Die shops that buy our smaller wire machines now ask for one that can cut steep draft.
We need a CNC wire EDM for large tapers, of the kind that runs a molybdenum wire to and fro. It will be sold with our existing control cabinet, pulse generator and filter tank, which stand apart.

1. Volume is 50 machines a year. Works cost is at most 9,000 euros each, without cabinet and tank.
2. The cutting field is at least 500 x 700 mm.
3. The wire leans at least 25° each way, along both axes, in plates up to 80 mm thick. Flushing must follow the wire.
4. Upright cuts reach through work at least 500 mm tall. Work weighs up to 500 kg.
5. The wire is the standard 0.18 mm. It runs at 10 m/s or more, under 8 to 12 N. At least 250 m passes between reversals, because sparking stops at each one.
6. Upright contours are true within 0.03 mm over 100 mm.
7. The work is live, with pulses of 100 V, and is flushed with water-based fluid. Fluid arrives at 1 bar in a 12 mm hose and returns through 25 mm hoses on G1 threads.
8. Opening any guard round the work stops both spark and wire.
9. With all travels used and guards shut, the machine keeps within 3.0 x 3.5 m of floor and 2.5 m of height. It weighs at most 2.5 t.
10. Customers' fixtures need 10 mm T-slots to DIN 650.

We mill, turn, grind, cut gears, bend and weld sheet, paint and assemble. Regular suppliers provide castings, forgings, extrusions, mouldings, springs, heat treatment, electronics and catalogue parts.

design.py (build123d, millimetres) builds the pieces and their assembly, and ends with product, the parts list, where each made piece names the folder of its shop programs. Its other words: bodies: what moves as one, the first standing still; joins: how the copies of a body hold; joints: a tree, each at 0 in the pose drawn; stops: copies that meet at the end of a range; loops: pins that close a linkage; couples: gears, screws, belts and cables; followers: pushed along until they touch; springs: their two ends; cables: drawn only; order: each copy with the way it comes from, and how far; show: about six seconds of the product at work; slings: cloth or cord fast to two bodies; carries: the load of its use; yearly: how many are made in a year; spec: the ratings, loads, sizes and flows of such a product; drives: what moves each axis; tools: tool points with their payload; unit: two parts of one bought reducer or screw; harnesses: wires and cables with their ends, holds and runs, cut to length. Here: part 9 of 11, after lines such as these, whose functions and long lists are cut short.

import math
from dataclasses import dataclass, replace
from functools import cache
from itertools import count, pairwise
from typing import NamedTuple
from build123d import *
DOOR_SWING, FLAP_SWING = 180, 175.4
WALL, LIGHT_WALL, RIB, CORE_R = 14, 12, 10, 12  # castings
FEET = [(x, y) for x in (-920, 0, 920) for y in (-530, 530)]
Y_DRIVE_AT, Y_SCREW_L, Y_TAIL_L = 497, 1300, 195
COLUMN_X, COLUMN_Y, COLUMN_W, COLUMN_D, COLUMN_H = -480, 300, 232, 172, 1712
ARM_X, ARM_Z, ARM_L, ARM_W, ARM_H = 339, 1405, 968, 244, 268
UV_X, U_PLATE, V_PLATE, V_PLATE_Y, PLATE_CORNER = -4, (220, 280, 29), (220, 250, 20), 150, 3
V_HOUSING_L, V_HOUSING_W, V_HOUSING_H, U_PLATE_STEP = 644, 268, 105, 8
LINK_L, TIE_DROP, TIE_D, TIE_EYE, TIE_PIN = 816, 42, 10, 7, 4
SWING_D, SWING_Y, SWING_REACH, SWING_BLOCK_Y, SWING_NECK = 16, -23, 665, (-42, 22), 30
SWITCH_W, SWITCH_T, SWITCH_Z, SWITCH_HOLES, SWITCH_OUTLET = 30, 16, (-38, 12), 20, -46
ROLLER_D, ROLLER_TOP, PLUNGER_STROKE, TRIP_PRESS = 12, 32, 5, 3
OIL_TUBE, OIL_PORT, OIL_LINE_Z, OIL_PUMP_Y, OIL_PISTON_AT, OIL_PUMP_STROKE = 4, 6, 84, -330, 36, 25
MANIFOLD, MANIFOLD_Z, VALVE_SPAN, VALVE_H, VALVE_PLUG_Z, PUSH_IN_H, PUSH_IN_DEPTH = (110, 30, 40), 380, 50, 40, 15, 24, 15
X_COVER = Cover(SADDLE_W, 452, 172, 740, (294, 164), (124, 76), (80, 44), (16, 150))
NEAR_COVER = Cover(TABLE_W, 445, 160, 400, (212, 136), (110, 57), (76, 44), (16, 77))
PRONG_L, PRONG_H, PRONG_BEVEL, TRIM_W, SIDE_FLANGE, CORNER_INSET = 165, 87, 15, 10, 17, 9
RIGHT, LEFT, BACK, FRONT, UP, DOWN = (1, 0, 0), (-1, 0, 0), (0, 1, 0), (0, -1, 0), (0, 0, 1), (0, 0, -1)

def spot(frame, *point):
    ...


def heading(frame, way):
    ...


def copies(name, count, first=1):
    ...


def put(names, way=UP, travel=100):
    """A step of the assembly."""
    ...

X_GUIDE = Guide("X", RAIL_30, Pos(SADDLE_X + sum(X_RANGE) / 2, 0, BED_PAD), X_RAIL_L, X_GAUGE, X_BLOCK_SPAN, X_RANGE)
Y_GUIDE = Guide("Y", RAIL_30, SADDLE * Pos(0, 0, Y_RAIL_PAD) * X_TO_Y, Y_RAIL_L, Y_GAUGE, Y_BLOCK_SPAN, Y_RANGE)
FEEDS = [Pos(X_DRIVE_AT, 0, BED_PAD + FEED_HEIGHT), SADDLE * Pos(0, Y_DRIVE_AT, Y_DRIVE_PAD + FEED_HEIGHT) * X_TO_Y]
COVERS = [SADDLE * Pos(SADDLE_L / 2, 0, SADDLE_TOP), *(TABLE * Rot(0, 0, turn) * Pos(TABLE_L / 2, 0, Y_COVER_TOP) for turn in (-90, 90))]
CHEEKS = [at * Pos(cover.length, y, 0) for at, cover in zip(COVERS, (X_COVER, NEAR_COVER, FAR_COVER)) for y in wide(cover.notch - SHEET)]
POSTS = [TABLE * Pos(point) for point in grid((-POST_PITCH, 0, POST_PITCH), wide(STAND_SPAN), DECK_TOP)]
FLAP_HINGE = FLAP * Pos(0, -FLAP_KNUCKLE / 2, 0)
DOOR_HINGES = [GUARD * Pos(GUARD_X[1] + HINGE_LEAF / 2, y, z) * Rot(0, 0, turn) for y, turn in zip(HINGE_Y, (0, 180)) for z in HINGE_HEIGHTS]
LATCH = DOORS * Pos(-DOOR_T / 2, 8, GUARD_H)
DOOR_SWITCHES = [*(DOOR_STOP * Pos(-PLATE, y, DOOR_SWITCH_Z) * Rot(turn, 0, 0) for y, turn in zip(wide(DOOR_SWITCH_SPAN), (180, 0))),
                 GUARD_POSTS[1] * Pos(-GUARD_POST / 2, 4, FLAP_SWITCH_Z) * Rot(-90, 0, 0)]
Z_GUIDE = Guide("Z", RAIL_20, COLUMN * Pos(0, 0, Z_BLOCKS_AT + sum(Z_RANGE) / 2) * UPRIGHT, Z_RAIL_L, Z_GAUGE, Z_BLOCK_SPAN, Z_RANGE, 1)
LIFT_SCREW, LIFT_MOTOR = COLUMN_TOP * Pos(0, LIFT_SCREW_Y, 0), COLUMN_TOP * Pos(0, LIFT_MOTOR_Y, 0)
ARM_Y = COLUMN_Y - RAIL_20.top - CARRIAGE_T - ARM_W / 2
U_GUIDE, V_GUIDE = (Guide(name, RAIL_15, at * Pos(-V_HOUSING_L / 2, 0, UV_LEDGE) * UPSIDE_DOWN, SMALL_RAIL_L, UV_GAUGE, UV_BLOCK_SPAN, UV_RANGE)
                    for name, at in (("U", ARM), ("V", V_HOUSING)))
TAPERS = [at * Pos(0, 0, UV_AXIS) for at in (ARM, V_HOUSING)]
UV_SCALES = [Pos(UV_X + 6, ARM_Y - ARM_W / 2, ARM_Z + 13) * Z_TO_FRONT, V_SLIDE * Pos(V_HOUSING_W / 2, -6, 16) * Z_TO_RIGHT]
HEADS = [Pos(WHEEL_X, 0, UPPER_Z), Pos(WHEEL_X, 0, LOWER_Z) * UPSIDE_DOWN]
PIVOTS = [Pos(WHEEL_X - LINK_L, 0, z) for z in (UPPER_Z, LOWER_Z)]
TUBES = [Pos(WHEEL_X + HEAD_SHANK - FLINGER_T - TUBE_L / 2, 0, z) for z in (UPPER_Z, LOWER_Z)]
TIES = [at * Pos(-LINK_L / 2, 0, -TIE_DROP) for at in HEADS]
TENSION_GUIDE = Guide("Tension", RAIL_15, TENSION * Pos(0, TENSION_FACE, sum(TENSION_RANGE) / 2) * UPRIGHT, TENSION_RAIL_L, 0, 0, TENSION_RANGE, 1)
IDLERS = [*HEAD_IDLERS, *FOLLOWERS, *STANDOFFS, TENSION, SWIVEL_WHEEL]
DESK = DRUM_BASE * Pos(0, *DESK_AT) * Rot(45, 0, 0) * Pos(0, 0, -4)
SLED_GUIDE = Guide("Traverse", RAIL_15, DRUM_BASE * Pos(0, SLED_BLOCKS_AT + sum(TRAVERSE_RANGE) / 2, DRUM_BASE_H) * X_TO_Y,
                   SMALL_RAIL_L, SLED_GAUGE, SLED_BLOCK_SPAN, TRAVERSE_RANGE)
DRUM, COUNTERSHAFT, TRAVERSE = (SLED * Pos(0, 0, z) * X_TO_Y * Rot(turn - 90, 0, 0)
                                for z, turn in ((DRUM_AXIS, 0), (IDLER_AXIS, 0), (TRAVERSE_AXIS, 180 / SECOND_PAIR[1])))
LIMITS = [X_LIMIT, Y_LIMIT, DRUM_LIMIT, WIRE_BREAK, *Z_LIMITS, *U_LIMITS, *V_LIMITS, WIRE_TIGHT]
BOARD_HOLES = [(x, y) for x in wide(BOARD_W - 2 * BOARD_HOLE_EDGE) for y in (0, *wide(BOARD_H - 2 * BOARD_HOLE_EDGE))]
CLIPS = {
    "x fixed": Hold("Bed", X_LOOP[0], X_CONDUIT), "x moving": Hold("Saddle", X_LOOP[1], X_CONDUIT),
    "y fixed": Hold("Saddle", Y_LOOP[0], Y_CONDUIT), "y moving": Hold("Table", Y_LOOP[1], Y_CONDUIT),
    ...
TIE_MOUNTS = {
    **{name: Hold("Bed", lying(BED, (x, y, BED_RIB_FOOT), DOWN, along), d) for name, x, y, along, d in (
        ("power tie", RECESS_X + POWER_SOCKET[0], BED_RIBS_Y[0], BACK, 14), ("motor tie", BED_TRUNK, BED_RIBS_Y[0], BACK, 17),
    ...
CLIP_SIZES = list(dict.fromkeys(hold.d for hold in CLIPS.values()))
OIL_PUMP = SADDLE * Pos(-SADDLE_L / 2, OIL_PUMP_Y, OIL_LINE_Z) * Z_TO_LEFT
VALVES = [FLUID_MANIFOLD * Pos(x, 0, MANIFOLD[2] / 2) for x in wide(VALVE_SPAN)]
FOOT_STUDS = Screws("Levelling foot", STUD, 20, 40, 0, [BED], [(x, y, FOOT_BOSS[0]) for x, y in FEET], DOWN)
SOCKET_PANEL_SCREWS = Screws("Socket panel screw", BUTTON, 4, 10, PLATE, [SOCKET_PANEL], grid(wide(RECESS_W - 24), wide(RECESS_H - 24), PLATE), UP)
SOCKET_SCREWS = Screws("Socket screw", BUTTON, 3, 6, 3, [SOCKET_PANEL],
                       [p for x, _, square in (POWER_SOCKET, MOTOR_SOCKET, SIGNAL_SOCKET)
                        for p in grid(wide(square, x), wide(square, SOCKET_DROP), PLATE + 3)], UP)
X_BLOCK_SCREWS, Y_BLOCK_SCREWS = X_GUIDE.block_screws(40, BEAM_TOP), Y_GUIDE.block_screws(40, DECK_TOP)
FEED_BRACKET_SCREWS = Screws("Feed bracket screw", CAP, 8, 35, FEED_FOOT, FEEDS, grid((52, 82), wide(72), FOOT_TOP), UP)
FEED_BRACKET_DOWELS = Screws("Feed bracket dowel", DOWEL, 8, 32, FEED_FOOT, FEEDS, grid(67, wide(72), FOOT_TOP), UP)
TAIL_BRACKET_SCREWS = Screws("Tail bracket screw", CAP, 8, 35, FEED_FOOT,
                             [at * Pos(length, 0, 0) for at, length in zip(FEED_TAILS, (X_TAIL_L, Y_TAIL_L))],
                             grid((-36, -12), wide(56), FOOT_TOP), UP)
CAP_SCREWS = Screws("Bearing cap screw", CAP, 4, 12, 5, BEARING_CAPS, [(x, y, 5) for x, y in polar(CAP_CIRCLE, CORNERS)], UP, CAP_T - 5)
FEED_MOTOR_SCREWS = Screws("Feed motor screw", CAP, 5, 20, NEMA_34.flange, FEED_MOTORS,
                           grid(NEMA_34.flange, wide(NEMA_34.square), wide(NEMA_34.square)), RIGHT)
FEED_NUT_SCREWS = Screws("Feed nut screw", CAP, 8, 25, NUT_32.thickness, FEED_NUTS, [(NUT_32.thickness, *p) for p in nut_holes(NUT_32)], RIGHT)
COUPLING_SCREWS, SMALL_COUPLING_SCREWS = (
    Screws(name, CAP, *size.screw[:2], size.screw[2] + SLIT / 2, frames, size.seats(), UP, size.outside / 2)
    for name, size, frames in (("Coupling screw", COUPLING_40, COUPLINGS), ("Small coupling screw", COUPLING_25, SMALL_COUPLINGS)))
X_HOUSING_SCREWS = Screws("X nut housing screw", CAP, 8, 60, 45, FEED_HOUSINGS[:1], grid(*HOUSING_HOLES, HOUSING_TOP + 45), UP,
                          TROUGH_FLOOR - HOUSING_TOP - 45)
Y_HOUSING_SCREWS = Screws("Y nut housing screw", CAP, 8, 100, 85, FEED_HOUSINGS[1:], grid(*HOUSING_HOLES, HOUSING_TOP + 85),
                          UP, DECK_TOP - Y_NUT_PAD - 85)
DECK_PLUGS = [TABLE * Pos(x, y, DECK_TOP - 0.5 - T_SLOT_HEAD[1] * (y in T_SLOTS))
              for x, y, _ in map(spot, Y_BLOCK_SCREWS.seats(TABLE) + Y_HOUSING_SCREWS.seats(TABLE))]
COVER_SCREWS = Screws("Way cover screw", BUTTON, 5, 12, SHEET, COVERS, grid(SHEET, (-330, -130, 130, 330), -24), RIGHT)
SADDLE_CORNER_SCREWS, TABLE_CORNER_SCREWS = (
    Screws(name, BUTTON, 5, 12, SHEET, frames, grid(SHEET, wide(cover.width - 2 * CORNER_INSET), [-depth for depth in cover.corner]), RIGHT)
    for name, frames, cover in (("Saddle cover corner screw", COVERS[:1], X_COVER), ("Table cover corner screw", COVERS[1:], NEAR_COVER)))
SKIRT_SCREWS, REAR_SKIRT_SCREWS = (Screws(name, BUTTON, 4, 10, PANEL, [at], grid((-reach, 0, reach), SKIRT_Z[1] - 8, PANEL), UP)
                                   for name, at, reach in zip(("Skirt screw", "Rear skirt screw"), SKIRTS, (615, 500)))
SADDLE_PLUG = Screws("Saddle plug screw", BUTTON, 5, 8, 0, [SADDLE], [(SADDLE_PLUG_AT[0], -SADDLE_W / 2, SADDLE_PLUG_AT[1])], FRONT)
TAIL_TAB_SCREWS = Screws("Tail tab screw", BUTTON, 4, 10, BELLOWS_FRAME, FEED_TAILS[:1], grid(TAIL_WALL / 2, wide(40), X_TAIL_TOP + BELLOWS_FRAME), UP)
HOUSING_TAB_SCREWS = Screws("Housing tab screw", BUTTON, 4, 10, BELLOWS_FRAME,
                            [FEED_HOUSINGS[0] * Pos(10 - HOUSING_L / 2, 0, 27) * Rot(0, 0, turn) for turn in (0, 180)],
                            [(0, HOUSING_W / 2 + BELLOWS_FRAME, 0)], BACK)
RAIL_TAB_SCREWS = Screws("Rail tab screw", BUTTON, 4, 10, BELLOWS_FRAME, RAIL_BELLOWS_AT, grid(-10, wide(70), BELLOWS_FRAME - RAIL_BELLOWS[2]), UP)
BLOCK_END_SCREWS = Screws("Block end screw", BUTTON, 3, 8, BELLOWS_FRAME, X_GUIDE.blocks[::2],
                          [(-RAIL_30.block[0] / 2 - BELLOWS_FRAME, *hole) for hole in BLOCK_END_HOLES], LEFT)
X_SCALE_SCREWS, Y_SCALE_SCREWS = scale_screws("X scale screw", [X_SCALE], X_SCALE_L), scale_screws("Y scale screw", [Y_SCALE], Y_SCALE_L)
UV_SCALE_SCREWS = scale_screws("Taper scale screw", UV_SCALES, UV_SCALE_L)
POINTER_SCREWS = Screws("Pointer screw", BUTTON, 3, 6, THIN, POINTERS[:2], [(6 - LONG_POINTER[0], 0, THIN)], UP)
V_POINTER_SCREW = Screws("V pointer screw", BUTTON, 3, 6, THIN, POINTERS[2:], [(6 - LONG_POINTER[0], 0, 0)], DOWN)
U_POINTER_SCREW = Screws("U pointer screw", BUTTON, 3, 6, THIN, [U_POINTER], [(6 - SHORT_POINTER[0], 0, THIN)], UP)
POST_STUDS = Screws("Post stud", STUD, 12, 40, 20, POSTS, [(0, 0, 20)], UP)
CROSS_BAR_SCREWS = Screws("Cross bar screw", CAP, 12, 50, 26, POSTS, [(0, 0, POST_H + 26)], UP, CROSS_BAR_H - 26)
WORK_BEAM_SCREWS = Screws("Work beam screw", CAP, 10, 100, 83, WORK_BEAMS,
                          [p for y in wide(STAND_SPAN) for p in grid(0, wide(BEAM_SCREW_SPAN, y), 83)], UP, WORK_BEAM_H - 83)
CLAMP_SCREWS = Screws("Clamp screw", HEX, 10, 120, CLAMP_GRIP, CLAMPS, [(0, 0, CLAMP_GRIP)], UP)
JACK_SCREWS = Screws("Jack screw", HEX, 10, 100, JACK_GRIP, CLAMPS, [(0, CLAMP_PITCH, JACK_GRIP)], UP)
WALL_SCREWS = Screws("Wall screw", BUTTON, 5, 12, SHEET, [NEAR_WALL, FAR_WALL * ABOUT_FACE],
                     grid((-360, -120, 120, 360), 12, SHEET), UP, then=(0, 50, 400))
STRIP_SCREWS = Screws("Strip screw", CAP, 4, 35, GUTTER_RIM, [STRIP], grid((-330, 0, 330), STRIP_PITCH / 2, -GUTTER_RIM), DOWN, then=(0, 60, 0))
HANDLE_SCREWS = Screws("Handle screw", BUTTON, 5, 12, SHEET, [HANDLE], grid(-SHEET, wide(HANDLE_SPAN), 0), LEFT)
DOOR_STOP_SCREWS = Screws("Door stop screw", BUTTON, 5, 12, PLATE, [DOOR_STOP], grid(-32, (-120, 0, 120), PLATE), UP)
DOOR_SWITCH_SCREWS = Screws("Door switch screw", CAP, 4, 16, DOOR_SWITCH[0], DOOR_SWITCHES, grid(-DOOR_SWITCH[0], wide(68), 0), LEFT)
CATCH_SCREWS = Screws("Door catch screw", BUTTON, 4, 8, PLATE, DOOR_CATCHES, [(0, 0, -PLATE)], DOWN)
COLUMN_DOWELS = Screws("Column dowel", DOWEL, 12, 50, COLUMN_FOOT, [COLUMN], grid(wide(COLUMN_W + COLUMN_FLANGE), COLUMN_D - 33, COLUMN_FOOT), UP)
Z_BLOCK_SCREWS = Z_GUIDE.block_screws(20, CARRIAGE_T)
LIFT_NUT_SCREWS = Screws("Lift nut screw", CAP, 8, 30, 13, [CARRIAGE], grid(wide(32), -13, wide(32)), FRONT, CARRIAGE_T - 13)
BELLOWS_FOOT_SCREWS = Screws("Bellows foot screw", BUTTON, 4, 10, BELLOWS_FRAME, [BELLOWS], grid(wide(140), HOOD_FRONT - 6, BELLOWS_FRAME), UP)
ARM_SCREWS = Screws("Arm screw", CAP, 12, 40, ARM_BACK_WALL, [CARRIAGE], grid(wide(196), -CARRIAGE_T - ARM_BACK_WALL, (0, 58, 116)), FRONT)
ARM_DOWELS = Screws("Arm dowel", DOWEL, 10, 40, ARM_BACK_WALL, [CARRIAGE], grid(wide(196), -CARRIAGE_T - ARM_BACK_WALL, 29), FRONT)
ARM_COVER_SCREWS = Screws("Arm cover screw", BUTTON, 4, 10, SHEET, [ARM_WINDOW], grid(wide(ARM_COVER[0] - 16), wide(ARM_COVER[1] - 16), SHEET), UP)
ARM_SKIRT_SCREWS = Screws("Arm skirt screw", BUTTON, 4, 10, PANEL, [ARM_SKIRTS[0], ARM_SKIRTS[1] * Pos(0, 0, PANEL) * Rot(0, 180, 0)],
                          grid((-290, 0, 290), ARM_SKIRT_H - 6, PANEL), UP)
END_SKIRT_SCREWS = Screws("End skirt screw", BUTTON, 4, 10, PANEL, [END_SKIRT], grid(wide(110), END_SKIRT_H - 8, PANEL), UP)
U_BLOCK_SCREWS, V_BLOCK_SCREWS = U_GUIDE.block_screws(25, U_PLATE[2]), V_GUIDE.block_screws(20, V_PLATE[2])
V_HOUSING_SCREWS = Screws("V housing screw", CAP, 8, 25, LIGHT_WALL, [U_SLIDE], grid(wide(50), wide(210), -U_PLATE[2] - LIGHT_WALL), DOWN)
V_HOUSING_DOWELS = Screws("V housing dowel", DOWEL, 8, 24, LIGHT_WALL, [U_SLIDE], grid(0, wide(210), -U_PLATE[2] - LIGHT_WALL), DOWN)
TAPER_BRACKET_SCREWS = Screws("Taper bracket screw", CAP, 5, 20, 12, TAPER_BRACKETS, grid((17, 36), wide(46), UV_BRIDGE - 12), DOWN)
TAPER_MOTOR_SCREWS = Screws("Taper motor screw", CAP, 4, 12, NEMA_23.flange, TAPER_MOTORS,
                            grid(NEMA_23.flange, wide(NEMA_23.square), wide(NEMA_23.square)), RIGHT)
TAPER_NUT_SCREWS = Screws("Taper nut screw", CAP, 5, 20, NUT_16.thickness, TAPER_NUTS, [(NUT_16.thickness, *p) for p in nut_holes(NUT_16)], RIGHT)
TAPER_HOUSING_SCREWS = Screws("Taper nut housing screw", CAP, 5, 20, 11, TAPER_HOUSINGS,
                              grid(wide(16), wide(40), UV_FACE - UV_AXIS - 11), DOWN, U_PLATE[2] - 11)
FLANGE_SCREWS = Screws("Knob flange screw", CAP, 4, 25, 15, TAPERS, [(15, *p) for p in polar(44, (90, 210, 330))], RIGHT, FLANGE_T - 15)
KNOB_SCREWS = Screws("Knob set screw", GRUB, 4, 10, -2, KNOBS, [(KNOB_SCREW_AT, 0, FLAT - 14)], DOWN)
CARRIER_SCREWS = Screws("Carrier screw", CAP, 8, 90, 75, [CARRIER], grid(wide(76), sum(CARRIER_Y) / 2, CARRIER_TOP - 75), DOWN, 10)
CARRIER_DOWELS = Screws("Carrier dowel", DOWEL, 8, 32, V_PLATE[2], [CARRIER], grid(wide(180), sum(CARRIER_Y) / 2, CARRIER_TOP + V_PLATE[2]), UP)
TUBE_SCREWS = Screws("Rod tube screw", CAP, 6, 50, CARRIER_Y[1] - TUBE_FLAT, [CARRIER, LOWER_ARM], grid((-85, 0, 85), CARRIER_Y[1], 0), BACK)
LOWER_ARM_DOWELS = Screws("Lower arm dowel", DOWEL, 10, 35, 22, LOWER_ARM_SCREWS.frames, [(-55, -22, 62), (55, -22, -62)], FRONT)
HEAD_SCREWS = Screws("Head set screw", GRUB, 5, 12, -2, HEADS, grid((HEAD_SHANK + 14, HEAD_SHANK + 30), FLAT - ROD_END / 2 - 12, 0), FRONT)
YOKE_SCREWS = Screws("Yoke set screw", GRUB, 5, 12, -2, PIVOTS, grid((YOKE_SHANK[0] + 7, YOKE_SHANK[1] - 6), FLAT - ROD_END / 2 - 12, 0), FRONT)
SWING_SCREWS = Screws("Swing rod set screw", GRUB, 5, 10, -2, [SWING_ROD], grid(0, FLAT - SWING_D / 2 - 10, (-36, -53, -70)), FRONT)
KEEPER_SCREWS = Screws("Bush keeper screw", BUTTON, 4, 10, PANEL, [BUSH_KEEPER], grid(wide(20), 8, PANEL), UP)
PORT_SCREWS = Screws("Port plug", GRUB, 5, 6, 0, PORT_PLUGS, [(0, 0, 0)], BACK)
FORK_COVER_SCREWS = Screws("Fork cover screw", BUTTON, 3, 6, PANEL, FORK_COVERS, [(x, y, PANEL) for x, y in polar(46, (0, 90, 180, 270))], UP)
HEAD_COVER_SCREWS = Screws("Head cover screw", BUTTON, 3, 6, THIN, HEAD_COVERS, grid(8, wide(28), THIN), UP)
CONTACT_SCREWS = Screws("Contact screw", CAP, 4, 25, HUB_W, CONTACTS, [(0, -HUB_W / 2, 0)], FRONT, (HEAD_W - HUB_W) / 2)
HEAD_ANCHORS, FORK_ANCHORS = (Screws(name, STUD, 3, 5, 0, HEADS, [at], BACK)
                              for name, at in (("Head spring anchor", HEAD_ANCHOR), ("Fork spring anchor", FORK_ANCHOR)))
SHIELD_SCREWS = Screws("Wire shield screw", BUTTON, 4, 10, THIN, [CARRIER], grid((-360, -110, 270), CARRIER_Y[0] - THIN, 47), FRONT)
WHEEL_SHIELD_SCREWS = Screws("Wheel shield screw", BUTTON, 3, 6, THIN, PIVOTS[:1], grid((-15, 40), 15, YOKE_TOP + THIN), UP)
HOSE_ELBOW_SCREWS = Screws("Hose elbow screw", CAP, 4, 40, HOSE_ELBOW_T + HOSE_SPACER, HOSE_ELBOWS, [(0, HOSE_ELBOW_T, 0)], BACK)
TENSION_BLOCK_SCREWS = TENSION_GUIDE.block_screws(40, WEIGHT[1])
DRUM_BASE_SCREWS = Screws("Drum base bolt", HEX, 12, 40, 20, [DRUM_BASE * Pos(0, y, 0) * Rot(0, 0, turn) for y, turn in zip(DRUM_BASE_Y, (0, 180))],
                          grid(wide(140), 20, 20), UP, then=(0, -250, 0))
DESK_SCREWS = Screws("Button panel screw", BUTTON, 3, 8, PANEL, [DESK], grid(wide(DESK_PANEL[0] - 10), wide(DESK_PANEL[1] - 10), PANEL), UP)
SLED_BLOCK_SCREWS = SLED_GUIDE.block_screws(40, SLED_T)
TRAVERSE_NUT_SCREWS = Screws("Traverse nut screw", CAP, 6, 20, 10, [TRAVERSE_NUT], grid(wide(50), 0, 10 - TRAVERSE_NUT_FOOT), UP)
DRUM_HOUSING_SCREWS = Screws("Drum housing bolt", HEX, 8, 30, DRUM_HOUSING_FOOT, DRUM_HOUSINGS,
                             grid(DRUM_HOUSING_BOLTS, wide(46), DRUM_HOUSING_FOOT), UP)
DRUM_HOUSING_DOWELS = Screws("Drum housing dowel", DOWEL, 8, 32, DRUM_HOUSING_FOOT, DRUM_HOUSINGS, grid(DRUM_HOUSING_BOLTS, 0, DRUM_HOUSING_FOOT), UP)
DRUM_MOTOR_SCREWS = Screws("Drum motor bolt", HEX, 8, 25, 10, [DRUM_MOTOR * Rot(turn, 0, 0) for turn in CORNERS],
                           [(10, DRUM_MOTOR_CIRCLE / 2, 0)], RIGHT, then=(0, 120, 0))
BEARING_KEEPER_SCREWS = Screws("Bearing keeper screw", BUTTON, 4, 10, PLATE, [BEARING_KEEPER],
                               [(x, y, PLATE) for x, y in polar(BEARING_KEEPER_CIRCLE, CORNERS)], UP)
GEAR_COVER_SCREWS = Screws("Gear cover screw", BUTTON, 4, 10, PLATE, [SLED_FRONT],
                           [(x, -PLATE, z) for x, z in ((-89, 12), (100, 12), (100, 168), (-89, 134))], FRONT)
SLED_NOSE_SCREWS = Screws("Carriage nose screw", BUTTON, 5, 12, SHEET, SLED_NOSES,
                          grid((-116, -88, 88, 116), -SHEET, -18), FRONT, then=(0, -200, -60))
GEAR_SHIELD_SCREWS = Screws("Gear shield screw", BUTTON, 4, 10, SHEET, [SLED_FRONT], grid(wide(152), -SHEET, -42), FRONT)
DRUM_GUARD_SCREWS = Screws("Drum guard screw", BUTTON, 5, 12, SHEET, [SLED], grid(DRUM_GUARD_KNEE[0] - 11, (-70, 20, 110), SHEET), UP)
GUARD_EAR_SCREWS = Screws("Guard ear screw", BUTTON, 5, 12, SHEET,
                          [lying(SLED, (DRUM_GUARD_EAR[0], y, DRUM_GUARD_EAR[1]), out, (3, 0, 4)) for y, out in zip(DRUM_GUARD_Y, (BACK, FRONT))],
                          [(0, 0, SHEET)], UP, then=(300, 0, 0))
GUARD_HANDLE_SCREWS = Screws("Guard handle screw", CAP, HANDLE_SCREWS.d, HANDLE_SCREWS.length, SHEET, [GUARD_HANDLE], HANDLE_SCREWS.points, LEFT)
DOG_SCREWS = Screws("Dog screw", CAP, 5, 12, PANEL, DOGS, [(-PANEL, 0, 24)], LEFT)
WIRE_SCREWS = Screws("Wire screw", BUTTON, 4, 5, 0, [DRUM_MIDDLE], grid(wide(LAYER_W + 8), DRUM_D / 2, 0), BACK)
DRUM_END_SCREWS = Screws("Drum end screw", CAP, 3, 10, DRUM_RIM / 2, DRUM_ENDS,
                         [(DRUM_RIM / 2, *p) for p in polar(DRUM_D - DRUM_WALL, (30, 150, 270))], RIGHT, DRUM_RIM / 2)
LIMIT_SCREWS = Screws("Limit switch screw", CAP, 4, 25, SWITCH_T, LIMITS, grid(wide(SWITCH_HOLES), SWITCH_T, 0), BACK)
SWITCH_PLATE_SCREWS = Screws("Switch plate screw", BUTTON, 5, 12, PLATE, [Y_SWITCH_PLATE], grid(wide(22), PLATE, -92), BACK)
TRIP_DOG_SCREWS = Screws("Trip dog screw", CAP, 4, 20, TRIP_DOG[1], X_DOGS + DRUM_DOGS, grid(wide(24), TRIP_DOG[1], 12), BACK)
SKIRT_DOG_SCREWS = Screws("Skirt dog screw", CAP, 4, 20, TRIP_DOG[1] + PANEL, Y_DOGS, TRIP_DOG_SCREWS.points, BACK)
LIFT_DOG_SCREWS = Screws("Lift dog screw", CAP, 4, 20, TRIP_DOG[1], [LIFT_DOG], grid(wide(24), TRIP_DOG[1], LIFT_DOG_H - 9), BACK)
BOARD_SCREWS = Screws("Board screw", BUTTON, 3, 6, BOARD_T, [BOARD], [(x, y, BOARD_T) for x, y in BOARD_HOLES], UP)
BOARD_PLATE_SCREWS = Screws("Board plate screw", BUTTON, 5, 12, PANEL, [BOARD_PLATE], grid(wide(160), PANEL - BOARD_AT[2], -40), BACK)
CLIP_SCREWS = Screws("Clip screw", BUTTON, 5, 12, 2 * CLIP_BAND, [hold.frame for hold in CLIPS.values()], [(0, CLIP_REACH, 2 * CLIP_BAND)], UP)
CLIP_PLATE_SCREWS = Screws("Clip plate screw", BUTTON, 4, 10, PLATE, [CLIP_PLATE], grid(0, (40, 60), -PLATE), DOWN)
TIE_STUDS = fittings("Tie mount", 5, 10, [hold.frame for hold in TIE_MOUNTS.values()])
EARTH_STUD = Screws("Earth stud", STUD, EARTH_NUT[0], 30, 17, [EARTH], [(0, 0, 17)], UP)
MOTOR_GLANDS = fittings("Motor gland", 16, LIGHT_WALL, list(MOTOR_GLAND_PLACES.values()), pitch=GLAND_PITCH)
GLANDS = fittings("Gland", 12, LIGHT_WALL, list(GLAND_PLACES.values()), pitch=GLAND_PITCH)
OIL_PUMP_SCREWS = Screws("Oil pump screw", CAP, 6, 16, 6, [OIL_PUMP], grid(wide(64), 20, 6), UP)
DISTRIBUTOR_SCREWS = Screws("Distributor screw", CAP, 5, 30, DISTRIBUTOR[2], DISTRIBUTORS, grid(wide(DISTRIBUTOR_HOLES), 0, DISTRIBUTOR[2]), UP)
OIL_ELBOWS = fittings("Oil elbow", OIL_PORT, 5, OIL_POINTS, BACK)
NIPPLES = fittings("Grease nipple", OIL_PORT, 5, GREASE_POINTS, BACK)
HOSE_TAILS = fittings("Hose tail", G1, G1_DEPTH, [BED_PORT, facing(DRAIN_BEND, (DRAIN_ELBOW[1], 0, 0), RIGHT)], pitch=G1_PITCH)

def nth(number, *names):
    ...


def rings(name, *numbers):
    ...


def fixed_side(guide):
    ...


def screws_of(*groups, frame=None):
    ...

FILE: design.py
def feed_mounts(k, axis):
    return [*nth(k + 1, "Feed bracket", "Feed motor case", "Ball bearing outer", "Bearing cap", "Shaft seal", "Tail seal"), f"Bearing cap-{k + 3}",
            f"{axis} tail bracket-1", *CAP_SCREWS.names(k + 2), *copies("Thrust bearing outer", 2, 2 * k + 1),
            *screws_of(FEED_BRACKET_SCREWS, FEED_BRACKET_DOWELS, TAIL_BRACKET_SCREWS, CAP_SCREWS, FEED_MOTOR_SCREWS, frame=k)]


def feed_rotor(k, axis):
    return [f"{axis} ball screw-1", *nth(k + 1, "Locknut", "Coupling", "Feed motor shaft", "Ball bearing inner"),
            *copies("Thrust bearing inner", 2, 2 * k + 1), *COUPLING_SCREWS.names(k)]


def feed_nut(k, axis):
    return [f"{axis} ball nut-1", f"Feed nut housing-{k + 1}", *FEED_NUT_SCREWS.names(k), *copies("Oil elbow", 5, 5 * k + 1)]


def taper_mounts(k):
    return [*nth(k + 1, "Taper bracket", "Taper motor case", "Knob flange", "Taper scale", "Small bearing outer"),
            *copies("Small thrust bearing outer", 2, 2 * k + 1),
            *screws_of(TAPER_BRACKET_SCREWS, TAPER_MOTOR_SCREWS, FLANGE_SCREWS, UV_SCALE_SCREWS, frame=k)]


def taper_rotor(k):
    return [*nth(k + 1, "Taper ball screw", "Small coupling", "Taper motor shaft", "Small locknut", "Knob", "Knob set screw", "Small bearing inner"),
            *copies("Small thrust bearing inner", 2, 2 * k + 1), *SMALL_COUPLING_SCREWS.names(k)]


def taper_nut(k):
    return [*nth(k + 1, "Taper ball nut", "Taper nut housing"), *screws_of(TAPER_NUT_SCREWS, TAPER_HOUSING_SCREWS, frame=k)]


def linkage_bodies(k, level):
    n = k + 1
    return {
        f"{level} rod": [*nth(n, "Connecting rod", "Head", "Head cover", "Wheel cap", "Main wheel hub", "Idler wheel hub", "Shoulder screw",
                              "Power contact", "Contact tag", "Thrust washer", "Wave washer", "Head spring anchor", "Fork spring"),
                         f"{level.title()} yoke-1", *nth(n + 2, "Idler wheel hub", "Shoulder screw", "Thrust washer", "Wave washer"),
                         f"Shoulder screw-{n + len(IDLERS)}",
                         *copies("Flinger", 2, 2 * k + 1), *copies("Contact bush", 2, 2 * k + 1), *copies("Pivot bush", 2, 2 * k + 1),
                         *copies("Rod bearing inner", 2, 2 * k + 1),
                         *screws_of(HEAD_SCREWS, YOKE_SCREWS, HEAD_COVER_SCREWS, CONTACT_SCREWS, frame=k)],
        f"{level} fork": [*nth(n, "Guide fork", "Main axle", "Nozzle", "Wire guide", "Nozzle elbow", "Port plug", "Fork spring anchor"),
                          f"Tie pin-{2 * n}", *copies("Fork cover", 2, 2 * k + 1),
                          *FORK_COVER_SCREWS.names(2 * k), *FORK_COVER_SCREWS.names(2 * k + 1)],
        f"{level} tie": [f"Tie rod-{n}"],
    }


# Each wheel: its body, the body that carries it, its copy and its place
WHEELS = [("upper wheel", "upper rod", "Main wheel-1", HEADS[0]), ("lower wheel", "lower rod", "Main wheel-2", HEADS[1]),
          *zip(("upper idler", "lower idler", "upper follower", "lower follower", "rear idler", "front idler", "lay wheel", "tension wheel",
                "swivel wheel"),
               ("upper rod", "lower rod", "upper rod", "lower rod", "frame", "frame", "frame", "weight", "lower rod"),
               copies("Idler wheel", len(IDLERS)), IDLERS)]

# Each limit switch: its plunger's body, the body that carries it, and what presses it
TRIPS = [("x limit", "frame", copies("Trip dog", 2)), ("y limit", "saddle", copies("Trip dog", 2, 3)),
         ("drum limit", "frame", copies("Trip dog", 2, 5)), ("wire break", "frame", TENSION_GUIDE.block_names),
         *((f"{axis} {end} limit", on, [cam])
           for axis, on, cam in (("z", "frame", "Lift dog-1"), ("u", "arm", "Taper nut housing-1"), ("v", "u slide", "Taper nut housing-2"))
           for end in ("low", "high")), ("wire tight", "frame", TENSION_GUIDE.block_names)]
VALVE_NAMES, WAY_BELLOWS = ("upper valve", "lower valve"), ["Screw bellows-1", *copies("Rail bellows", 2)]

BODIES = {
    "frame": ["Bed-1"],
    "saddle": [*nth(1, "Saddle", "Saddle cover", "Saddle cover trim", "X scale"), *copies("Cover cheek", 2), *nth(2, "Pointer", "Pointer screw"),
               *X_GUIDE.block_names, *feed_nut(0, "X"), *fixed_side(Y_GUIDE), *feed_mounts(1, "Y"), *COVER_SCREWS.names(0),
               *screws_of(X_BLOCK_SCREWS, X_HOUSING_SCREWS, X_SCALE_SCREWS, OIL_PUMP_SCREWS), *nth(1, "Oil pump", "Saddle distributor"),
               *DISTRIBUTOR_SCREWS.names(0), *copies("Trip dog", 2), *TRIP_DOG_SCREWS.names()[:4], "Switch plate-1",
               *screws_of(SADDLE_CORNER_SCREWS, SADDLE_PLUG, SWITCH_PLATE_SCREWS, HOUSING_TAB_SCREWS, BLOCK_END_SCREWS), *WAY_BELLOWS],
    "table": [*nth(1, "Table", "Near table cover", "Far table cover", "Table cover trim", "Y scale", "Workpiece", "Near wall", "Far wall",
                   "Piano hinge wall leaf", "Door stop", "Ribbed strip", "Table skirt", "Rear skirt", "Drain pipe", "Drain elbow"),
              *(copy for name in ("Cross bar", "Work beam", "Strap clamp", "Clamp washer", "Guard post", "Post cap", "Flap magnet", "Door catch")
                for copy in copies(name, 2)), *copies("Door switch", len(DOOR_SWITCHES)),
              *copies("Cover cheek", 4, 3), *copies("Insulating post", len(POSTS)), *copies("Hinge pin half", 4),
              *Y_GUIDE.block_names, *feed_nut(1, "Y"),
              *COVER_SCREWS.names(1), *COVER_SCREWS.names(2),
              *screws_of(Y_BLOCK_SCREWS, Y_HOUSING_SCREWS, SKIRT_SCREWS, Y_SCALE_SCREWS, POST_STUDS, CROSS_BAR_SCREWS, WORK_BEAM_SCREWS, CLAMP_SCREWS,
                         WALL_SCREWS, STRIP_SCREWS, DOOR_STOP_SCREWS, DOOR_SWITCH_SCREWS, SKIRT_DOG_SCREWS, JACK_SCREWS, CATCH_SCREWS,
                         TABLE_CORNER_SCREWS, REAR_SKIRT_SCREWS),
              "Table distributor-1", *DISTRIBUTOR_SCREWS.names(1), "Terminal screw-1", "Hose tail-2", *copies("Trip dog", 2, 3),
              *copies("Skirt dog nut", 4), *copies("Gland", 2, 2), *copies("Deck plug", len(DECK_PLUGS))],
    "x screw": feed_rotor(0, "X"),
    "y screw": feed_rotor(1, "Y"),
    "arm": [*nth(1, "Upper arm", "Lift carriage", "Lift nut", "Arm cover", "End skirt", "Lamp", "Eye bolt"), *copies("Arm skirt", 2),
            *Z_GUIDE.block_names, *fixed_side(U_GUIDE),
            *taper_mounts(0), *screws_of(Z_BLOCK_SCREWS, LIFT_NUT_SCREWS, ARM_SCREWS, ARM_COVER_SCREWS, ARM_SKIRT_SCREWS,
                                         END_SKIRT_SCREWS, BELLOWS_FOOT_SCREWS, ARM_DOWELS),
            *nth(1, "Lift dog", "Grease nipple"), *LIFT_DOG_SCREWS.names()],
    "z screw": ["Lift screw-1", "Screw pulley-1", "Pulley set screw-2", "Locknut-3", "Thrust bearing inner-5"],
    "z motor": nth(1, "Lift motor shaft", "Motor pulley", "Pulley set screw"),
    "u slide": [*nth(1, "V housing", "U plate", "U pointer"), *U_GUIDE.block_names, *taper_nut(0), *fixed_side(V_GUIDE), *taper_mounts(1),
                *screws_of(U_BLOCK_SCREWS, V_HOUSING_SCREWS, V_HOUSING_DOWELS, U_POINTER_SCREW), "Grease nipple-2", "Motor gland-3",
                GLANDS.names()[-1]],
    "v slide": [*nth(1, "V plate", "Carrier", "Wire shield", "Rod tube", "Supply elbow", "Reducing elbow"), "Pointer-3", *copies("Hose spacer", 2),
                *copies("Rod bearing outer", 2), *V_GUIDE.block_names, *taper_nut(1), *TUBE_SCREWS.names(0),
                *screws_of(V_BLOCK_SCREWS, CARRIER_SCREWS, SHIELD_SCREWS, V_POINTER_SCREW, HOSE_ELBOW_SCREWS), "Grease nipple-3", "Clip plate-1",
                *screws_of(CLIP_PLATE_SCREWS, CARRIER_DOWELS), *copies("Rod seal", 2)],
    "u screw": taper_rotor(0),
    "v screw": taper_rotor(1),
    **linkage_bodies(0, "upper"),
    **linkage_bodies(1, "lower"),
    "swing rod": [*nth(1, "Swing rod", "Upper swing block", "Tie pin"), "Pivot bush-5", *SWING_SCREWS.names()],
    "swing sleeve": [*nth(1, "Lower swing block", "Ball bush", "Bush keeper"), "Tie pin-3", "Pivot bush-6", *KEEPER_SCREWS.names()],
    "weight": ["Tension weight-1", *nth(8, "Idler wheel hub", "Shoulder screw"), *TENSION_GUIDE.block_names, *TENSION_BLOCK_SCREWS.names()],
    "drum carriage": [*nth(1, "Drum carriage", "Gear shield", "Gear housing", "Motor housing", "Gear cover", "Drum guard", "Drum motor case",
                           "Guard handle", "Countershaft", "Traverse bush"),
                      *copies("Ball bearing outer", 2, 3), *copies("Reversal dog", 2), *copies("Carriage nose", 2), *SLED_GUIDE.block_names,
                      "Bearing keeper-1", "Motor gland-4", *copies("Oiler", 2),
                      *copies("Trip dog", 2, 5), *TRIP_DOG_SCREWS.names()[4:],
                      *screws_of(GEAR_SHIELD_SCREWS, DRUM_HOUSING_DOWELS, BEARING_KEEPER_SCREWS, GUARD_EAR_SCREWS),
                      *screws_of(SLED_BLOCK_SCREWS, DRUM_HOUSING_SCREWS, DRUM_MOTOR_SCREWS, GEAR_COVER_SCREWS, SLED_NOSE_SCREWS,
                                 DRUM_GUARD_SCREWS, GUARD_HANDLE_SCREWS, DOG_SCREWS)],
    "drum": [*nth(1, "Drum", "Drum shaft", "Wire layer", "Drum motor shaft", "Drum pinion", "Key", "Circlip"), *DRUM_END_SCREWS.names(), "Coupling-3",
             *copies("Drum end", 2), *copies("Ball bearing inner", 2, 3), *WIRE_SCREWS.names(), *COUPLING_SCREWS.names(2)],
    "counter gears": nth(1, "Counter gear", "Counter pinion", "Counter bush"),
    "traverse screw": ["Traverse screw-1", "Traverse gear-1", "Key-2", "Circlip-2"],
    "near door": [*nth(1, "Near door", "Door handle", "Door magnet"), *copies("Hinge socket half", 2), *HANDLE_SCREWS.names()],
    "far door": ["Far door-1", "Door magnet-2", *copies("Hinge socket half", 2, 3)],
    "latch": ["Door latch-1"],
    "flap": [*nth(1, "Side flap", "Piano hinge flap leaf"), "Door magnet-3"],
    "oil pump": ["Oil pump handle-1"],
    **{body: [copy] for body, _, copy, _ in WHEELS},
    **{body: [f"Switch plunger-{n}"] for n, (body, _, _) in enumerate(TRIPS, 1)},
    **{body: [f"Valve plug-{n}"] for n, body in enumerate(VALVE_NAMES, 1)},
}
BODIES["upper rod"] += ["Wheel shield-1", *WHEEL_SHIELD_SCREWS.names()]
BODIES["lower rod"] += nth(len(IDLERS), "Idler wheel hub", "Shoulder screw")
CLIP_NAMES = [name for d in CLIP_SIZES for name in copies(f"Clip {d}", sum(hold.d == d for hold in CLIPS.values()))]


def holds_on(piece, holds):
    return [k for k, hold in enumerate(holds.values()) if hold.piece == piece]


for body, members in BODIES.items():
    for piece in [name.removesuffix("-1") for name in members]:
        members += [name for k in holds_on(piece, CLIPS)
                    for name in (CLIP_NAMES[k], *CLIP_SCREWS.names(k))] + [TIE_STUDS.names()[k] for k in holds_on(piece, TIE_MOUNTS)]
    members += [name for k, (_, on, _) in enumerate(TRIPS) if on == body for name in (f"Limit switch-{k + 1}", *LIMIT_SCREWS.names(k))]


def feed_joins(k, axis):
    n, shaft = k + 1, f"{axis} ball screw-1"
    return [[f"Coupling-{n}", shaft, "clamp"], [*nth(n, "Coupling", "Feed motor shaft"), "clamp"], [f"Ball bearing inner-{n}", shaft, "press"],
            [*nth(n, "Shaft seal", "Bearing cap"), "press"], [f"Tail seal-{n}", f"Bearing cap-{n + 2}", "press"]]


def taper_joins(k):
    n = k + 1
    return [[*nth(n, "Small coupling", "Taper ball screw"), "clamp"], [*nth(n, "Small coupling", "Taper motor shaft"), "clamp"],
            [*nth(n, "Small bearing inner", "Taper ball screw"), "press"]]


def linkage_joins(k, level):
    n, ends = k + 1, (2 * k + 1, 2 * k + 2)
    return [*([copy, f"Rod tube-{n}", "press"] for end in ends for copy in nth(end, "Rod bearing outer", "Rod seal")),
            [*nth(n, "Wire guide", "Nozzle"), "glue"],
            *([f"Pivot bush-{end}", f"Head-{n}", "press"] for end in ends), [f"Pivot bush-{n + 4}", f"{level.title()} swing block-1", "press"],
            [f"Tie pin-{ends[0]}", f"{level.title()} swing block-1", "press"], [f"Tie pin-{ends[1]}", f"Guide fork-{n}", "press"]]


COVER_NAMES = nth(1, "Saddle cover", "Near table cover", "Far table cover")

JOINS = [
    *feed_joins(0, "X"), *feed_joins(1, "Y"), *taper_joins(0), *taper_joins(1), *linkage_joins(0, "upper"), *linkage_joins(1, "lower"),
    # TIG seams, ground flush; the piano hinge is spot welded
    *([cheek, COVER_NAMES[k // 2], "weld"] for k, cheek in enumerate(copies("Cover cheek", len(CHEEKS)))),
    ["Saddle cover trim-1", COVER_NAMES[0], "weld"], ["Table cover trim-1", COVER_NAMES[1], "weld"],
    *([side, "Hood-1", "weld"] for side in copies("Hood side", 2)), *([post, "Near wall-1", "weld"] for post in copies("Guard post", 2)),
    *([f"Hinge pin half-{k + 1}", ("Guard post-2", "Far wall-1")[k // 2], "weld"] for k in range(4)),
    *([f"Hinge socket half-{k + 1}", ("Near door-1", "Far door-1")[k // 2], "weld"] for k in range(4)),
    ["Piano hinge wall leaf-1", "Near wall-1", "weld"], ["Piano hinge flap leaf-1", "Side flap-1", "weld"],
    ["Coupling-3", "Drum shaft-1", "clamp"], ["Coupling-3", "Drum motor shaft-1", "clamp"], ["Wire layer-1", "Drum-1", "linked"],
    *([end, other, "press"] for end in copies("Drum end", 2) for other in ("Drum-1", "Drum shaft-1")),
    *([inner, "Drum shaft-1", "press"] for inner in copies("Ball bearing inner", 2, 3)),
    ["Drum pinion-1", "Drum shaft-1", "press"], ["Counter gear-1", "Counter pinion-1", "press"], ["Traverse gear-1", "Traverse screw-1", "press"],
    ["Circlip-1", "Drum shaft-1", "snap"], ["Circlip-2", "Traverse screw-1", "snap"],
    ["Traverse bush-1", "Drum carriage-1", "press"], ["Counter bush-1", "Counter pinion-1", "press"],
    *([pin, seat, "press"] for pins, seat in ((FEED_BRACKET_DOWELS.names(0) + COLUMN_DOWELS.names(), "Bed-1"),
                                              (FEED_BRACKET_DOWELS.names(1), "Saddle-1"), (DRUM_HOUSING_DOWELS.names(), "Drum carriage-1"),
                                              (copies("Board standoff", len(BOARD_HOLES)), "Board plate-1"),
                                              (ARM_DOWELS.names(), "Lift carriage-1"), (V_HOUSING_DOWELS.names(), "U plate-1"),
                                              (CARRIER_DOWELS.names(), "Carrier-1"), (LOWER_ARM_DOWELS.names() + copies("Vent plug", 2), "Column-1"),
                                              (copies("Tray plug", len(FEET)), "Bed-1"), (copies("Oiler", 2), "Gear housing-1"),
                                              (copies("Deck plug", len(DECK_PLUGS)), "Table-1")) for pin in pins),
    *([*nth(n, piece, "Guard post"), how] for n in (1, 2) for piece, how in (("Post cap", "press"), ("Flap magnet", "glue"))),
    ["Door magnet-1", "Near door-1", "glue"], ["Door magnet-2", "Far door-1", "glue"], ["Door magnet-3", "Side flap-1", "glue"],
]


def joint(name, kind, on, moves, frame, axis, travel=None, **more):
    return {"name": name, "type": kind, "on": on, "moves": moves, "at": spot(frame), "axis": list(axis),
            **({"range": list(travel)} if travel else {}), **more}


def spindle(name, on, frame, axis):
    return joint(name, "hinge", on, name, frame, axis)


SLIDES = [("x axis", "frame", "saddle", X_GUIDE), ("y axis", "saddle", "table", Y_GUIDE), ("z axis", "frame", "arm", Z_GUIDE),
          ("u axis", "arm", "u slide", U_GUIDE), ("v axis", "u slide", "v slide", V_GUIDE), ("traverse", "frame", "drum carriage", SLED_GUIDE),
          ("tension", "frame", "weight", TENSION_GUIDE)]
JOINTS = [
    *(joint(name, "slide", on, moves, guide.blocks[0], heading(guide.frame, RIGHT), guide.travel,
            **({"holds_by": "load"} if name == "tension" else {}))
      for name, on, moves, guide in SLIDES),
    spindle("x screw", "frame", FEEDS[0], RIGHT), spindle("y screw", "saddle", FEEDS[1], BACK),
    spindle("z screw", "frame", LIFT_SCREW, UP), spindle("z motor", "frame", LIFT_MOTOR, UP),
    spindle("u screw", "arm", TAPERS[0], RIGHT), spindle("v screw", "u slide", TAPERS[1], FRONT),
    spindle("drum", "drum carriage", DRUM, BACK),
    spindle("counter gears", "drum carriage", COUNTERSHAFT, BACK), spindle("traverse screw", "drum carriage", TRAVERSE, BACK),
    spindle("upper rod", "v slide", TUBES[0], RIGHT), spindle("swing rod", "upper rod", PIVOTS[0], BACK),
    joint("swing sleeve", "slide", "swing rod", "swing sleeve", PIVOTS[1] * Pos(0, SWING_Y, 0), DOWN),
    spindle("lower rod", "swing sleeve", PIVOTS[1], BACK),
    spindle("upper fork", "upper rod", HEADS[0], BACK), spindle("upper tie", "swing rod", TIES[0] * Pos(-LINK_L / 2, 0, 0), BACK),
    spindle("lower fork", "lower rod", HEADS[1], BACK), spindle("lower tie", "swing sleeve", TIES[1] * Pos(-LINK_L / 2, 0, 0), BACK),
    *(spindle(body, on, frame, BACK) for body, on, _, frame in WHEELS),
    joint("latch", "slide", "table", "latch", LATCH, UP, (0, 60), loose=True),
    joint("near door", "hinge", "table", "near door", DOOR_HINGES[0], DOWN, (0, DOOR_SWING), after={"latch": 60}),
    joint("far door", "hinge", "table", "far door", DOOR_HINGES[2], UP, (0, DOOR_SWING), after={"latch": 60}),
    joint("flap", "hinge", "table", "flap", FLAP_HINGE, RIGHT, (0, FLAP_SWING), holds_by="hand"),
    *(joint(body, "slide", on, body, at * Pos(0, SWITCH_T / 2, 0), heading(at, UP), (-PLUNGER_STROKE, 0))
      for (body, on, _), at in zip(TRIPS, LIMITS)),
    *(joint(body, "hinge", "frame", body, at * Pos(0, 0, VALVE_PLUG_Z), BACK, (0, 90), holds_by=nth(n, "Valve body", "Valve plug"))
      for n, (body, at) in enumerate(zip(VALVE_NAMES, VALVES), 1)),
    joint("oil pump", "slide", "saddle", "oil pump", OIL_PUMP * Pos(0, 0, OIL_PISTON_AT), UP, (0, OIL_PUMP_STROKE)),
]
STOPS = [
    *({"joint": name, "at": at, "between": [guide.block_names[max(end - 2, -len(guide.blocks))], guide.buffers.names()[end]]}
      for name, _, _, guide in SLIDES for end, at in enumerate(guide.travel)),
    {"joint": "near door", "at": 0, "between": ["Near door-1", "Door stop-1"]},
    {"joint": "far door", "at": 0, "between": ["Far door-1", "Door stop-1"]},
    {"joint": "flap", "at": 0, "between": ["Side flap-1", "Guard post-1"]},
    {"joint": "flap", "at": FLAP_SWING, "between": ["Side flap-1", "Ribbed strip-1"]},
]


def aside(name, first, *steps):
    return {"group": name, "steps": [{"put": [first] if isinstance(first, str) else first}, *steps]}


def fitted(names, screws, frame=0, travel=40):
    """Pieces that come the way their screws do, and then the screws."""
    return [put(names, heading(screws.frames[frame], screws.out), travel), screws.step(frame)]


def limit_steps(k, travel=40):
    return fitted(nth(k + 1, "Limit switch", "Switch plunger"), LIMIT_SCREWS, k, travel)


def onward(step, *moves):
    """The step, for pieces that leave a hollow by these further moves."""
    return {"put": step["put"], "path": [list(Vector(step["from"]) * step["travel"]), *map(list, moves)]} if moves else step


def tie_step(k):
    """Mounts in the hollow castings come through the middle of a window, or of the drive's opening."""
    piece, frame, _ = list(TIE_MOUNTS.values())[k]
    x, y, _ = spot(frame)
    ways = {"Column": [(0.9 * (COLUMN_X - x), 0, 0), (0, 2 * COLUMN_D, 0)] * (abs(x - COLUMN_X) == COLUMN_W / 2 - LIGHT_WALL),
            "Upper arm": [(0, 0.9 * (ARM_Y - y), 0), (0, 0, -ARM_H)], "V housing": [(UV_X - x, 0, 0), (0, 0, -2 * V_HOUSING_H)]}
    return onward(TIE_STUDS.step(k), *ways.get(piece, ()))


def hold_steps(piece):
    return [*map(tie_step, holds_on(piece, TIE_MOUNTS)), *(step for k in holds_on(piece, CLIPS) for step in fitted(CLIP_NAMES[k], CLIP_SCREWS, k))]


def guide_steps(guide):
    """The blocks are pushed along to reach the screws under them."""
    clear = guide.size.block[0] + guide.size.hole[1] + 10
    shift = heading(guide.frame, (clear + guide.span * (guide.span < 2 * clear), 0, 0))
    step = guide.screws.step(beyond=30)
    under = [name for name, seat in zip(step["put"], guide.screws.seats())
             if any(abs(spot(at.inverse() * seat)[0]) < clear / 2 for at in guide.blocks)]
    return [put(guide.rail_names + guide.block_names, heading(guide.frame, UP)), step | {"put": [name for name in step["put"] if name not in under]},
            step | {"put": under, "aside": dict.fromkeys(guide.block_names, shift)}, guide.buffers.step()]


def feed_steps(k, axis):
    n, motor_side, tail_side = k + 1, heading(FEEDS[k], RIGHT), heading(FEEDS[k], LEFT)
    return [aside(f"{axis} drive", f"Feed bracket-{n}", put(rings("Thrust bearing", 2 * n), tail_side),
                  put(rings("Thrust bearing", 2 * n - 1), tail_side), put(f"Bearing cap-{n}", tail_side), CAP_SCREWS.step(k),
                  put(f"Shaft seal-{n}", tail_side), put(nth(1, f"{axis} ball screw", f"{axis} ball nut"), tail_side),
                  put(f"Locknut-{n}", motor_side), put(f"Coupling-{n}", motor_side), put(nth(n, "Feed motor case", "Feed motor shaft"), motor_side),
                  FEED_MOTOR_SCREWS.step(k), COUPLING_SCREWS.step(k), put(f"Feed nut housing-{n}", tail_side, Y_SCREW_L), FEED_NUT_SCREWS.step(k),
                  put(f"{axis} tail bracket-1", tail_side, 300), put(rings("Ball bearing", n), tail_side), put(f"Bearing cap-{n + 2}", tail_side),
                  CAP_SCREWS.step(k + 2), put(f"Tail seal-{n}", tail_side)),
            put(f"@{axis} drive", UP, 200), FEED_BRACKET_SCREWS.step(k), FEED_BRACKET_DOWELS.step(k), TAIL_BRACKET_SCREWS.step(k),
            *OIL_ELBOWS.steps()[5 * k:][:5]]


def taper_limit_steps(k):
    """The switch comes up through the drive's opening, and then goes aside."""
    switch, screws = limit_steps(k, 30)
    down = (0, 0, -2 * V_HOUSING_H)
    return [onward(switch, heading(LIMITS[k], (0, 0, ROLLER_TOP - 1)), down), onward(screws, down)]


def taper_steps(k, guide):
    n, knob_side, motor_side = k + 1, heading(TAPERS[k], RIGHT), heading(TAPERS[k], LEFT)
    return [*taper_limit_steps(2 * k + 6), *taper_limit_steps(2 * k + 7), *guide_steps(guide),
            aside(f"{guide.name} drive", nth(n, "Taper ball screw", "Taper ball nut"), NIPPLES.step(n),
                  put(f"Taper nut housing-{n}", motor_side, 350), TAPER_NUT_SCREWS.step(k), put(rings("Small bearing", n), motor_side),
                  put(f"Taper bracket-{n}", motor_side), put(f"Small coupling-{n}", motor_side),
                  put(nth(n, "Taper motor case", "Taper motor shaft"), motor_side), TAPER_MOTOR_SCREWS.step(k), SMALL_COUPLING_SCREWS.step(k)),
            put(f"@{guide.name} drive", DOWN), TAPER_BRACKET_SCREWS.step(k, 70), put(rings("Small thrust bearing", 2 * n - 1), knob_side),
            put(rings("Small thrust bearing", 2 * n), knob_side), put(f"Knob flange-{n}", knob_side), FLANGE_SCREWS.step(k),
            put(f"Small locknut-{n}", knob_side), put(f"Knob-{n}", knob_side), KNOB_SCREWS.step(k, 40),
            put(f"Taper scale-{n}", heading(UV_SCALES[k], UP)), UV_SCALE_SCREWS.step(k)]


def linkage_group(k, level):
    n, top, bottom, near, far = k + 1, *(heading(HEADS[k], way) for way in (UP, DOWN, FRONT, BACK))
    wheel, yoke_wheels = ("Idler wheel", "Idler wheel hub"), (n + 2, len(IDLERS))[:n]
    return aside(f"{level} linkage", f"Rod tube-{n}",
                 put(f"Connecting rod-{n}", RIGHT, LINK_L), put(rings("Rod bearing", 2 * n - 1), RIGHT), put(rings("Rod bearing", 2 * n), LEFT),
                 put(f"Rod seal-{2 * n - 1}", RIGHT), put(f"Rod seal-{2 * n}", LEFT),
                 put(f"Flinger-{2 * n - 1}", RIGHT), put(f"Flinger-{2 * n}", LEFT), put(f"Head-{n}", RIGHT), HEAD_SCREWS.step(k),
                 put(f"Pivot bush-{2 * n - 1}", near), put(f"Pivot bush-{2 * n}", far), put(f"{level.title()} yoke-1", LEFT), YOKE_SCREWS.step(k),
                 aside(f"{level} contact", f"Power contact-{n}", put(f"Contact tag-{n}", far), put(f"Contact bush-{2 * n - 1}", far),
                       put(f"Contact bush-{2 * n}", near)),
                 put(f"@{level} contact", top), CONTACT_SCREWS.step(k),
                 put(nth(n, *wheel), top), put(f"Shoulder screw-{n}", near), put(f"Wheel cap-{n}", near),
                 put(nth(n, "Main wheel", "Main wheel hub"), RIGHT),
                 put(f"Head cover-{n}", top), HEAD_COVER_SCREWS.step(k),
                 *(put(names, FRONT) for number in yoke_wheels for names in (nth(number, *wheel), f"Shoulder screw-{number}")),
                 aside(f"{level} swing block", f"{level.title()} swing block-1", put(f"Pivot bush-{n + 4}", BACK)),
                 put(f"Thrust washer-{n + 2}", FRONT), put(f"@{level} swing block", FRONT), put(f"Wave washer-{n + 2}", FRONT),
                 put(f"Shoulder screw-{n + len(IDLERS)}", FRONT), put(f"Thrust washer-{n}", near), put(f"Wave washer-{n}", far),
                 put(f"Tie rod-{n}", RIGHT, LINK_L + 100), put(f"Tie pin-{2 * n - 1}", BACK),
                 aside(f"{level} guide", f"Nozzle-{n}", put(f"Wire guide-{n}", top), put(f"Guide fork-{n}", top),
                       put(f"Nozzle elbow-{n}", BACK), PORT_SCREWS.step(k)),
                 put(f"@{level} guide", bottom), put(f"Main axle-{n}", near), put(f"Fork cover-{2 * n - 1}", near), FORK_COVER_SCREWS.step(2 * k),
                 put(f"Fork cover-{2 * n}", far), FORK_COVER_SCREWS.step(2 * k + 1), put(f"Tie pin-{2 * n}", far),
                 HEAD_ANCHORS.step(k), FORK_ANCHORS.step(k), put(f"Fork spring-{n}", far))


def cover_steps(k, trim=None):
    """The corner screws come in under the prongs."""
    outward, corners = heading(COVERS[k], RIGHT), screws_of(SADDLE_CORNER_SCREWS, TABLE_CORNER_SCREWS)[4 * k:][:4]
    return [aside(f"cover {k + 1}", COVER_NAMES[k], put(copies("Cover cheek", 2, 2 * k + 1), outward, 200),
                  *([put(trim, outward, 200)] if trim else [])),
            put(f"@cover {k + 1}", outward, 500), COVER_SCREWS.step(k),
            *(onward(put(corners[row::2], outward), *[(0, 0, -PRONG_H)] * (depth < PRONG_H), Vector(outward) * 400)
              for row, depth in enumerate((NEAR_COVER if k else X_COVER).corner))]


ORDER = [
    # Bed, saddle and table
    {"put": ["Bed-1"]}, put(FOOT_STUDS.names(), DOWN), HOSE_TAILS.step(0), MOTOR_GLANDS.step(0), GLANDS.step(0), *hold_steps("Bed"),
    EARTH_STUD.step(), *(put(copy, DOWN, 20) for n in (1, 2) for copy in nth(n, "Lock washer", "Earth nut")),
    put(copies("Tray plug", len(FEET)), UP, 30), *limit_steps(0),
    aside("sockets", "Socket panel-1", put(copies("Spark socket", 2), FRONT), put(copies("Spark socket nut", 2), BACK)),
    put("@sockets", FRONT), SOCKET_PANEL_SCREWS.step(), put(nth(1, "Power socket", "Motor socket", "Signal socket"), FRONT), SOCKET_SCREWS.step(),
    *guide_steps(X_GUIDE), *feed_steps(0, "X"), put("Pointer-1"), POINTER_SCREWS.step(0),
    put("Screw bellows-1"), TAIL_TAB_SCREWS.step(), *HOUSING_TAB_SCREWS.steps(),
    put(copies("Rail bellows", 2)), BLOCK_END_SCREWS.step(), RAIL_TAB_SCREWS.step(),
    aside("saddle", "Saddle-1", put("X scale-1", FRONT, 350), X_SCALE_SCREWS.step(), SADDLE_PLUG.step(), *hold_steps("Saddle")),
    put("@saddle", UP, 300), X_BLOCK_SCREWS.step(), X_HOUSING_SCREWS.step(),
    *cover_steps(0, "Saddle cover trim-1"), put("Pointer-2"), POINTER_SCREWS.step(1),
    *fitted("Trip dog-1", TRIP_DOG_SCREWS), *fitted("Trip dog-2", TRIP_DOG_SCREWS, 1),
    *fitted("Switch plate-1", SWITCH_PLATE_SCREWS), *limit_steps(1),
    *fitted(nth(1, "Oil pump", "Oil pump handle"), OIL_PUMP_SCREWS), *fitted("Saddle distributor-1", DISTRIBUTOR_SCREWS),
    *guide_steps(Y_GUIDE), *feed_steps(1, "Y"),
    aside("rear skirt", "Rear skirt-1", *fitted("Trip dog-3", SKIRT_DOG_SCREWS), *fitted("Trip dog-4", SKIRT_DOG_SCREWS, 1),
          put(copies("Skirt dog nut", 4), RIGHT)),
    aside("table", "Table-1", *hold_steps("Table"), put("Table skirt-1", RIGHT, 150), SKIRT_SCREWS.step(), put("@rear skirt", LEFT),
          REAR_SKIRT_SCREWS.step(), put("Y scale-1", RIGHT, 150), Y_SCALE_SCREWS.step(),
          put("Drain pipe-1", BACK), put("Drain elbow-1", BACK), HOSE_TAILS.step(1),
          *GLANDS.steps()[1:3], *fitted("Table distributor-1", DISTRIBUTOR_SCREWS, 1), *cover_steps(1, "Table cover trim-1"), *cover_steps(2)),
    put("@table", UP, 300), Y_BLOCK_SCREWS.step(), Y_HOUSING_SCREWS.step(), put(copies("Deck plug", len(DECK_PLUGS)), UP, 30),
    # Drum unit and tensioner
    aside("relay board", "Board plate-1", put(copies("Board standoff", len(BOARD_HOLES)), RIGHT), *fitted("Relay board-1", BOARD_SCREWS)),
    put("@relay board"), BOARD_PLATE_SCREWS.step(),
    put("Drum base-1", UP, 260), *DRUM_BASE_SCREWS.steps(), MOTOR_GLANDS.step(1), *GLANDS.steps()[3:7], *limit_steps(2), NIPPLES.step(3),
    aside("buttons", "Button panel-1", put(nth(1, "Start button", "Stop button", "Emergency stop"), heading(DESK, UP)),
          put(copies("Button nut", 3), heading(DESK, DOWN))),
    put("@buttons", heading(DESK, UP)), DESK_SCREWS.step(), *guide_steps(SLED_GUIDE), put("Traverse nut-1"), TRAVERSE_NUT_SCREWS.step(),
    aside("sensors", "Sensor bracket-1", put(copies("Proximity sensor", 2)), put(copies("Sensor nut", 2)), put(copies("Sensor nut", 2, 3), DOWN)),
